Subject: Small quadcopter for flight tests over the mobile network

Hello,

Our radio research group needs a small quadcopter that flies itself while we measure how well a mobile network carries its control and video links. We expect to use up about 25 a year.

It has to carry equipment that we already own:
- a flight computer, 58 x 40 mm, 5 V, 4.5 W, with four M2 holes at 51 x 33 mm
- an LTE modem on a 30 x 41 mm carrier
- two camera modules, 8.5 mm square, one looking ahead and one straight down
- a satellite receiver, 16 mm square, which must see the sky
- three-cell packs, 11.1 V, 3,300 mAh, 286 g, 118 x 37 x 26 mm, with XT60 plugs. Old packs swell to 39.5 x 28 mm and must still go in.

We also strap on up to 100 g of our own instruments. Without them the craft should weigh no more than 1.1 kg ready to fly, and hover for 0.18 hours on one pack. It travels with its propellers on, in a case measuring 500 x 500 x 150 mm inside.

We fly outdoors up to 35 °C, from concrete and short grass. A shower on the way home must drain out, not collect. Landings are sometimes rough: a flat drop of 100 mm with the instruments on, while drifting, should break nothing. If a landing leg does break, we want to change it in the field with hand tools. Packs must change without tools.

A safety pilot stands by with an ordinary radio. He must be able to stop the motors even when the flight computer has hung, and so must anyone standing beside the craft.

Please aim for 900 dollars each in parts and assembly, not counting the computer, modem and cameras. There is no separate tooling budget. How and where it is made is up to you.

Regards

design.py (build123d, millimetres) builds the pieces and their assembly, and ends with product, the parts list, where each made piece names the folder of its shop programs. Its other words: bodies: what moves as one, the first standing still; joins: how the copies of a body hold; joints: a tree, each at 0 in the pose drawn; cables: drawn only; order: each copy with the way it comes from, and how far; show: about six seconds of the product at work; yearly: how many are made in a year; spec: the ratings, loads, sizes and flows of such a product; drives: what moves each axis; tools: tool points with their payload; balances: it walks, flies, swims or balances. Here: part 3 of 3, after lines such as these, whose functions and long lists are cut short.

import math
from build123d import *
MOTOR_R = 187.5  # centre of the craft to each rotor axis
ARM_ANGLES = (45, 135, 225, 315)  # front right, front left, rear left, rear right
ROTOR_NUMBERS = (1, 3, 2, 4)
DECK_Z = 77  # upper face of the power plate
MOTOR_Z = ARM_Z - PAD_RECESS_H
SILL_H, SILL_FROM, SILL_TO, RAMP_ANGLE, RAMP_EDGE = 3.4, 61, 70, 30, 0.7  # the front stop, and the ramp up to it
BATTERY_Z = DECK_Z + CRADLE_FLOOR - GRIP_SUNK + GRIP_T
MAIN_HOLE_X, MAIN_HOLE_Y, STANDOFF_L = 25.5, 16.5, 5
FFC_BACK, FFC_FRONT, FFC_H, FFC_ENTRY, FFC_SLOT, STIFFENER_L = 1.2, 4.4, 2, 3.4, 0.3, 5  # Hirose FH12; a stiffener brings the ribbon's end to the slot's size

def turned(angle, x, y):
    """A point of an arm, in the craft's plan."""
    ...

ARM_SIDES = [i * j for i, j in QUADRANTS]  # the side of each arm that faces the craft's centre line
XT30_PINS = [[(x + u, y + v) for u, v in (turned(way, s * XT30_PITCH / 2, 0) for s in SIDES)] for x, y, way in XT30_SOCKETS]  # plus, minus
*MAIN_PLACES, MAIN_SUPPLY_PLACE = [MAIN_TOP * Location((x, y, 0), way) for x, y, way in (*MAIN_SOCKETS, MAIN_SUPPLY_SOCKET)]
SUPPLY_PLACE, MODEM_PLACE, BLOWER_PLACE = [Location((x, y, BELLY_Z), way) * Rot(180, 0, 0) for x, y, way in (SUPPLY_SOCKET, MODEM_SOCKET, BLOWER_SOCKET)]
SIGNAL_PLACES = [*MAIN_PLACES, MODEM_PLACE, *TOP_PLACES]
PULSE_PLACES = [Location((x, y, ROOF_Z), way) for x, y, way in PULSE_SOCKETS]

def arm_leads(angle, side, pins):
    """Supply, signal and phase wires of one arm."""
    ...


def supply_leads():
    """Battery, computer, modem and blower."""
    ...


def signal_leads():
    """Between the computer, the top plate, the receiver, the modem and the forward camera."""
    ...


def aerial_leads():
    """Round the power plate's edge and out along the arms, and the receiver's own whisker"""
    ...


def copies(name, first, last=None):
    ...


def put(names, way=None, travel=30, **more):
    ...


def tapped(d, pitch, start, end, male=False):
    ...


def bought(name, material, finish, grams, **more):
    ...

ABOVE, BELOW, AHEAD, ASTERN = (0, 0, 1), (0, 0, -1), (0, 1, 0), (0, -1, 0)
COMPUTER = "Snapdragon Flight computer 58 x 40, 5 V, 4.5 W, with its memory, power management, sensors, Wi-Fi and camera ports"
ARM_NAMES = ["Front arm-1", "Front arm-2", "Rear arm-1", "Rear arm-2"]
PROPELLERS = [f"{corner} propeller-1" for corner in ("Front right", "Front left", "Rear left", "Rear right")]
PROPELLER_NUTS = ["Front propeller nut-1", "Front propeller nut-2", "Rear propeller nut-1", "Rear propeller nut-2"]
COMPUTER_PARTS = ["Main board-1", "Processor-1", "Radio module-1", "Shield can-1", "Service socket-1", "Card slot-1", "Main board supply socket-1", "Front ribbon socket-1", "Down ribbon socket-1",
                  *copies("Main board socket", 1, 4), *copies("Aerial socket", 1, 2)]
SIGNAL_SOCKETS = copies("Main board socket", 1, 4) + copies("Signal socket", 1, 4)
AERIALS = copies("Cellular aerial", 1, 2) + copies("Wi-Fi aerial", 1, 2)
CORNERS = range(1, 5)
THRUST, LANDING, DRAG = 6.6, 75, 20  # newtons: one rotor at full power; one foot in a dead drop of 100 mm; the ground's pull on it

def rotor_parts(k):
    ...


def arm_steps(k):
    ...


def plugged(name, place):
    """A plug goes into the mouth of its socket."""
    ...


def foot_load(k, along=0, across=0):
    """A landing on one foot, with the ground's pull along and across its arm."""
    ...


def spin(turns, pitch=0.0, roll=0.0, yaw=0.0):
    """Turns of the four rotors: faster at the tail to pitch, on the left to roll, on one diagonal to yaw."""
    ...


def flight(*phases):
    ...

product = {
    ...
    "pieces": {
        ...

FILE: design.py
        "Buzzer": bought("magnetic buzzer 14 x 12, 5 V", "PPO", "black plastic", 3),
        "Main board": bought(COMPUTER, "FR4", "#1468a8 plastic", 7),
        "Processor": bought(COMPUTER, "silicon in epoxy", "black plastic", 1.5),
        "Radio module": bought(COMPUTER, "nickel silver", "nickel", 1.2),
        "Shield can": bought(COMPUTER, "nickel silver", "nickel", 0.7),
        "Service socket": bought(COMPUTER, "stainless steel", "nickel", 0.2),
        "Card slot": bought(COMPUTER, "stainless steel", "nickel", 0.4),
        "Main board socket": bought(COMPUTER, "PA9T", "#e4dcc4 plastic", 0.3),
        "Main board supply socket": bought(COMPUTER, "LCP", "black plastic", 0.15),
        "Front ribbon socket": bought(COMPUTER, "LCP", "#d8ccb0 plastic", 0.4),
        "Down ribbon socket": bought(COMPUTER, "LCP", "#d8ccb0 plastic", 0.2),
        "Aerial socket": bought(COMPUTER, "brass", "gold", 0.03),
        "Aerial plug": bought("Hirose U.FL plug, on the Wi-Fi aerial's lead", "brass", "gold", 0.06),
        "Supply socket": bought("Molex Pico-Lock socket 504050-0491, 3 A", "LCP", "black plastic", 0.15),
        "Supply plug": bought("Molex Pico-Lock plug 504051-0401, 3 A", "PBT", "black plastic", 0.1),
        "Blower": bought("radial blower fan 30 x 30 x 7, 5 V, 0.6 W, 2 m3/h", "PBT", "black plastic", 6),
        "Blower socket": bought("JST GH two-way socket SM02B-GHS-TB", "PA9T", "#e4dcc4 plastic", 0.15),
        "Blower plug": bought("JST GH two-way plug GHR-02V-S", "PBT", "#ece8dc plastic", 0.1),
        "Signal socket": bought("JST GH socket SM06B-GHS-TB", "PA9T", "#e4dcc4 plastic", 0.3),
        "Signal plug": bought("JST GH plug GHR-06V-S", "PBT", "#ece8dc plastic", 0.2),
        "Front ribbon": bought("flexible flat cable, 24 ways at 0.5, end stiffened to 0.3", "polyimide", "#b86a3c plastic", 0.8, flexible=True),
        "Down ribbon": bought("flexible flat cable, 10 ways at 0.5, end stiffened to 0.3", "polyimide", "#b86a3c plastic", 0.1, flexible=True),
        "Forward camera": bought("camera module 4K for the Snapdragon Flight, 8.5 x 8.5, MIPI", "LCP and glass", "black plastic", 1),
        "Tracking camera": bought("camera module VGA for the Snapdragon Flight, global shutter, 8.5 x 8.5, MIPI", "LCP and glass", "black plastic", 1),
        "Modem": bought("LTE modem on a USB carrier with SIM, 5 V, 30 x 41", "FR4", "nickel", 12),
        "Cellular aerial": bought("self-adhesive LTE film aerial 40 x 12 with its lead", "polyimide", "#202024 plastic", 1),
        "Wi-Fi aerial": bought("self-adhesive Wi-Fi film aerial 16 x 10 with its lead", "polyimide", "#202024 plastic", 0.3),
        "Receiver": bought("radio-control receiver 2.4 GHz with whisker aerial, serial and pulse outputs, 5 V", "ABS", "#dedcd4 plastic", 6),
        "Damper": bought("silicone damper ball 10 x 9 with buttons, thin wall, Shore A 30", "silicone", "#18181c silicone", 0.3),
        "Damper plug": bought("silicone cord 2.5, cut 3 long", "silicone", "black silicone", 0.02),
        "Standoff": bought("male-female hexagon standoff M2 x 5 + 3, 4 across flats, brass", "brass", "brass", 0.58,
                           threads=[tapped(2, 0.4, (0, 0, -0.6), (0, 0, -3), male=True), tapped(2, 0.4, (0, 0, STANDOFF_L), (0, 0, 1.5))]),
        "Motor sleeve": bought("knurled compression limiter M2, 2.2 x 3.2 x 5", "brass", "brass", 0.18),
        "Leg sleeve": bought("knurled compression limiter M2, 2.2 x 3.2 x 9", "brass", "brass", 0.32),
        "Motor washer": bought("large washer M2, 2.2 x 6 x 0.5", "steel", "zinc steel", 0.1),
        # All machine screws and plain nuts go in with a threadlocker that suits plastics; the cradle and propeller nuts lock by their nylon rings.
        "Insert": {"bought": "INSERT M2.5x4"},
        "Frame screw": {"bought": "ISO4762 M2.5x6", "finish": "blackened steel"},
        "Motor screw": {"bought": "ISO4762 M2x8", "finish": "blackened steel"},
        "Leg screw": {"bought": "ISO4762 M2x12", "finish": "blackened steel"},
        "Board screw": {"bought": "ISO4762 M2x4"},
        "Bracket screw": {"bought": "ISO4762 M2x6"},
        "Cradle screw": {"bought": "ISO10642 M3x10", "finish": "blackened steel"},
        "Cradle nut": {"bought": "ISO10511 M3", "finish": "blackened steel"},
        "Tray nut": {"bought": "ISO4032 M2"},
        "Pod screw": {"bought": "TAPPING 2.2x6.5", "finish": "blackened steel"},
    },
    "bodies": {"frame": ["Power plate-1"], **{f"rotor {n}": [*rotor_parts(k), PROPELLERS[k - 1], PROPELLER_NUTS[k - 1]] for k, n in zip(CORNERS, ROTOR_NUMBERS)}},
    "joins": [
        # The inserts are melted in with a hot tip and held by their knurls, not by a cold press
        *[[f"Insert-{n + 1}", ARM_NAMES[n // 4], "press"] for n in range(16)],
        *[[f"Insert-{n + 17}", ARM_NAMES[n // 2], "press"] for n in range(8)],
        *[[name, "Pod-1", "press"] for name in copies("Insert", 25, 26)],
        *[join for n in range(8) for join in ([f"Motor sleeve-{n + 1}", ARM_NAMES[n // 2], "press"], [f"Leg sleeve-{n + 1}", f"Leg-{n // 2 + 1}", "press"])],
        *[[f"Leg clip-{k}", f"Leg-{k}", "snap"] for k in CORNERS],
        *[[tie, held, "tie"] for k in CORNERS for tie in copies("Leg tie", 2 * k - 1, 2 * k) for held in (f"Leg-{k}", ARM_NAMES[k - 1])],
        *[[f"Tape wrap-{k}", under, "glue"] for k in CORNERS for under in (ARM_NAMES[k - 1], f"Speed controller sleeve-{k}", f"Phase plug-{k}")],
        *[[f"Signal plug-{n}", socket, "snap"] for n, socket in enumerate(SIGNAL_SOCKETS, 1)],
        ["Supply plug-1", "Supply socket-1", "snap"], ["Supply plug-2", "Main board supply socket-1", "snap"], ["Blower plug-1", "Blower socket-1", "snap"],
        *[[name, "Top plate-1", "solder"] for name in ("Satellite receiver-1", "Buzzer-1", *copies("Signal socket", 2, 4))],
        *[[name, "Power plate-1", "solder"] for name in ("Battery socket-1", "Main fuse-1", "Supply socket-1", "Signal socket-1", "Blower socket-1", *copies("Controller socket", 1, 4))],
        *[join for k in CORNERS for join in ([f"Pulse socket-{k}", "Top plate-1", "solder"], [f"Pulse plug-{k}", f"Pulse socket-{k}", "snap"])],
        # The heavy supply plugs and the aerial plugs are held by their sprung contacts and pull out by hand
        ["Battery plug-1", "Battery socket-1", "press"], *[[f"Controller plug-{k}", f"Controller socket-{k}", "press"] for k in CORNERS],
        *[[f"Aerial plug-{k}", f"Aerial socket-{k}", "press"] for k in (1, 2)],
        # Each camera is sold with its ribbon bonded on, and the socket's flap locks the other end
        ["Front ribbon-1", "Forward camera-1", "solder"], ["Down ribbon-1", "Tracking camera-1", "solder"],
        # From here on, glue is a self-adhesive back or double-sided tape, which peels off
        ["Forward camera-1", "Pod-1", "glue"], ["Receiver-1", "Terminal cover-1", "glue"], ["Thermal pad-1", "Tray-1", "glue"], ["Battery guard-1", "Top plate-1", "glue"],
        ["Grip pad-1", "Cradle-1", "glue"], ["Bumper-1", "Cradle-1", "glue"], ["Battery strap-1", "Battery-1", "tie"], ["Battery strap-1", "Power plate-1", "tie"],
        *[[name, "Power plate-1", "glue"] for name in ("Blower-1", *copies("Terminal cover", 1, 3), *copies("Bus guard", 1, 2))],
        *[[name, f"Tape wrap-{k}", "glue"] for k, name in zip(CORNERS, AERIALS)],
        *[[name, plate, "snap"] for name in copies("Damper", 1, 4) for plate in ("Tray-1", "Power plate-1")],
        *[[f"Damper plug-{k}", f"Damper-{k}", "press"] for k in CORNERS],
    ],
    "joints": [{"name": f"rotor {n}", "type": "hinge", "on": "frame", "moves": f"rotor {n}", "at": [*turned(a, MOTOR_R, 0), MOTOR_Z], "axis": [0, 0, 1]} for a, n in zip(ARM_ANGLES, ROTOR_NUMBERS)],
    # Direct drive at 0.0042 N m/A: 0.03 N m takes 7 A, 0.07 N m takes 17 A. The controller allows 20,000 rpm; these propellers hover at 10,400, or 10,900 with the payload, and take the peak torque at 17,000.
    "drives": [{"joint": f"rotor {n}", "by": [f"Motor stator-{k}", f"Motor magnets-{k}"], "rated": 0.03, "peak": 0.07, "speed": 120000, "brake": False} for k, n in zip(CORNERS, ROTOR_NUMBERS)],
    "tools": [{"on": "Cradle-1", "at": [0, 0, DECK_Z], "payload_kg": 0.1}],  # instruments are strapped on where they fit; the load is taken at the centre
    "balances": True,
    # Rails
    #   11.1 V, 15 A in hover and 68 A for seconds at full thrust: battery, 14 AWG leads, XT60, 80 A main fuse, buried planes of the power plate; for each arm a 25 A fuse, a 2 milliohm shunt, an XT30, an 18 AWG pair and a 30 A speed controller.
    #   A monitor at each shunt reports current and voltage. From these the computer works out each motor's heat: after 3 s of peak torque it holds the motor to its rated torque and lands. It also lands at 10.2 V.
    #   The pack has no cut-off, which would drop the craft. The main fuse is there for a short in the planes, since every branch has a smaller one; the unfused pins are covered, and the pack is charged off the craft by its balance lead.
    #   5 V for the computer, 1.1 A usual and 2.2 A peak: 2 A fuse and 3 A converter on the power plate, four-way lead with 3 A contacts. The computer makes its own low rails and those of its cameras.
    #     It passes 0.2 A on to the top plate, which feeds the receiver through a resetting fuse and makes 3.3 V for the stop circuit and the satellite receiver.
    #   5 V for modem and blower, 0.6 A usual and 2.1 A peak: a second fuse and converter, six-way lead with three 1 A contacts a pole; a short there leaves the computer running.
    # Each motor: three 20 AWG phase wires from its controller through an MR30 plug; no encoder or brake, the controller reads the idle phase and brakes electrically.
    # Each controller: signal and ground by a two-way plug from the top plate, which gets the four pulses from the computer by the first six-way lead.
    # Stop: each pulse passes a gate on the top plate, which only the arming button opens. The stop button shuts all four without any processor, and the controllers then stop their motors.
    #   A supervisor there shuts them too, on the pilot's kill channel (a wire of its own from the receiver) or when the computer falls silent. They are shut at power-up; the XT60 cuts all power.
    # Satellite receiver, supervisor and buzzer: on the top plate, by the second six-way lead. Current monitors: by the supply lead. Receiver: serial lead.
    # A lead of several ways is a twisted bundle of wires, drawn as one
    # Modem: USB lead, for data only. Cameras: ribbons. Aerials: coaxial leads. Inertial sensor and barometer: on the computer.
    "cables": [*[cable for each in zip(ARM_ANGLES, ARM_SIDES, XT30_PINS) for cable in arm_leads(*each)], *supply_leads(), *signal_leads(), *aerial_leads()],
    "order": [
        *[group for k in CORNERS for group in arm_steps(k)],
        {"group": "top plate", "steps": [put("Top plate-1"), put(["Satellite receiver-1", "Buzzer-1", *copies("Signal socket", 2, 4), *copies("Pulse socket", 1, 4)], ABOVE), put("Battery guard-1", BELOW)]},
        {"group": "tracking camera", "steps": [put("Tracking camera-1"), put("Down ribbon-1", AHEAD)]},
        {"group": "computer", "steps": [
            put("Tray-1"), put(copies("Damper", 1, 4), ABOVE), put(copies("Standoff", 1, 4), BELOW), put(copies("Tray nut", 1, 4), ABOVE), put("Thermal pad-1", BELOW),
            put(COMPUTER_PARTS, BELOW), put(copies("Board screw", 1, 2), BELOW), put("@tracking camera", ASTERN, FFC_ENTRY + 1),
            put("Camera cushion-1", BELOW), put("Camera bracket-1", BELOW), put(copies("Bracket screw", 1, 2), BELOW)]},
        {"group": "pod", "steps": [
            put("Pod-1"), put(copies("Insert", 25, 26), ABOVE, 10), put("Forward camera-1", ASTERN), put("Front ribbon-1", in_place="threaded"),
            put("Modem-1", ASTERN, 15), put(copies("Pod screw", 1, 4), ASTERN, 20)]},
        {"group": "cradle", "steps": [put("Cradle-1"), put("Bumper-1", AHEAD, 140), put("Grip pad-1", ABOVE)]},
        put("Power plate-1"), put(["Battery socket-1", "Main fuse-1", *copies("Controller socket", 1, 4)], ABOVE), put(["Supply socket-1", "Signal socket-1", "Blower socket-1"], BELOW),
        put(["Blower-1", *copies("Terminal cover", 1, 3), *copies("Bus guard", 1, 2)], BELOW), put("Receiver-1", BELOW),
        put("@cradle", ABOVE), put(copies("Cradle screw", 1, 4), ABOVE), put(copies("Cradle nut", 1, 4), BELOW), put("@computer", BELOW), put(copies("Damper plug", 1, 4), ABOVE),
        *[put(f"@arm {k}", ABOVE, 120) for k in CORNERS], put(copies("Frame screw", 17, 24), BELOW), put(copies("Aerial plug", 1, 2), BELOW, 10),
        put("@pod", AHEAD, 40), put(copies("Frame screw", 25, 26), ABOVE), put("Pod lid-1", ASTERN, 5), put("Pod screw-5", ASTERN, 15),  # the modem's four leads are plugged in before the lid goes on
        put("@top plate", ABOVE), put(copies("Frame screw", 1, 16), ABOVE),
        put(copies("Controller plug", 1, 4), ABOVE, 40), *[plugged(f"Pulse plug-{k}", place) for k, place in zip(CORNERS, PULSE_PLACES)],
        *[plugged(f"Signal plug-{n}", place) for n, place in enumerate(SIGNAL_PLACES, 1)],
        plugged("Supply plug-1", SUPPLY_PLACE), plugged("Supply plug-2", MAIN_SUPPLY_PLACE), plugged("Blower plug-1", BLOWER_PLACE),
        put(["Battery-1", "Balance plug-1"], path=[[0, 0, DECK_Z + SILL_H + 0.1 - BATTERY_Z], [0, 170, 0]]), put("Battery strap-1", in_place="wound"),
        put(PROPELLERS, ABOVE), put(PROPELLER_NUTS, ABOVE), put("Battery plug-1", AHEAD),  # power comes last, and the rotors stay dead until the arming button is pressed
    ],
    "show": [{"light": True, "seconds": 0.3}, *flight((0.7, spin(1)), (1.2, spin(5)), (1, spin(4, pitch=0.25)), (1, spin(4, roll=0.25)), (1, spin(4, yaw=0.25)), (0.8, spin(1)))],
    "spec": {"grams": 985,
             "volts": 11.1, "watts": 170, "run_hours": 0.18,
             "loads": [foot_load(1), foot_load(2, along=-DRAG), foot_load(3, across=DRAG), foot_load(4, along=DRAG),
                       *[{"on": f"Motor base-{k}", "newtons": THRUST, "way": list(ABOVE)} for k in CORNERS]]},
}
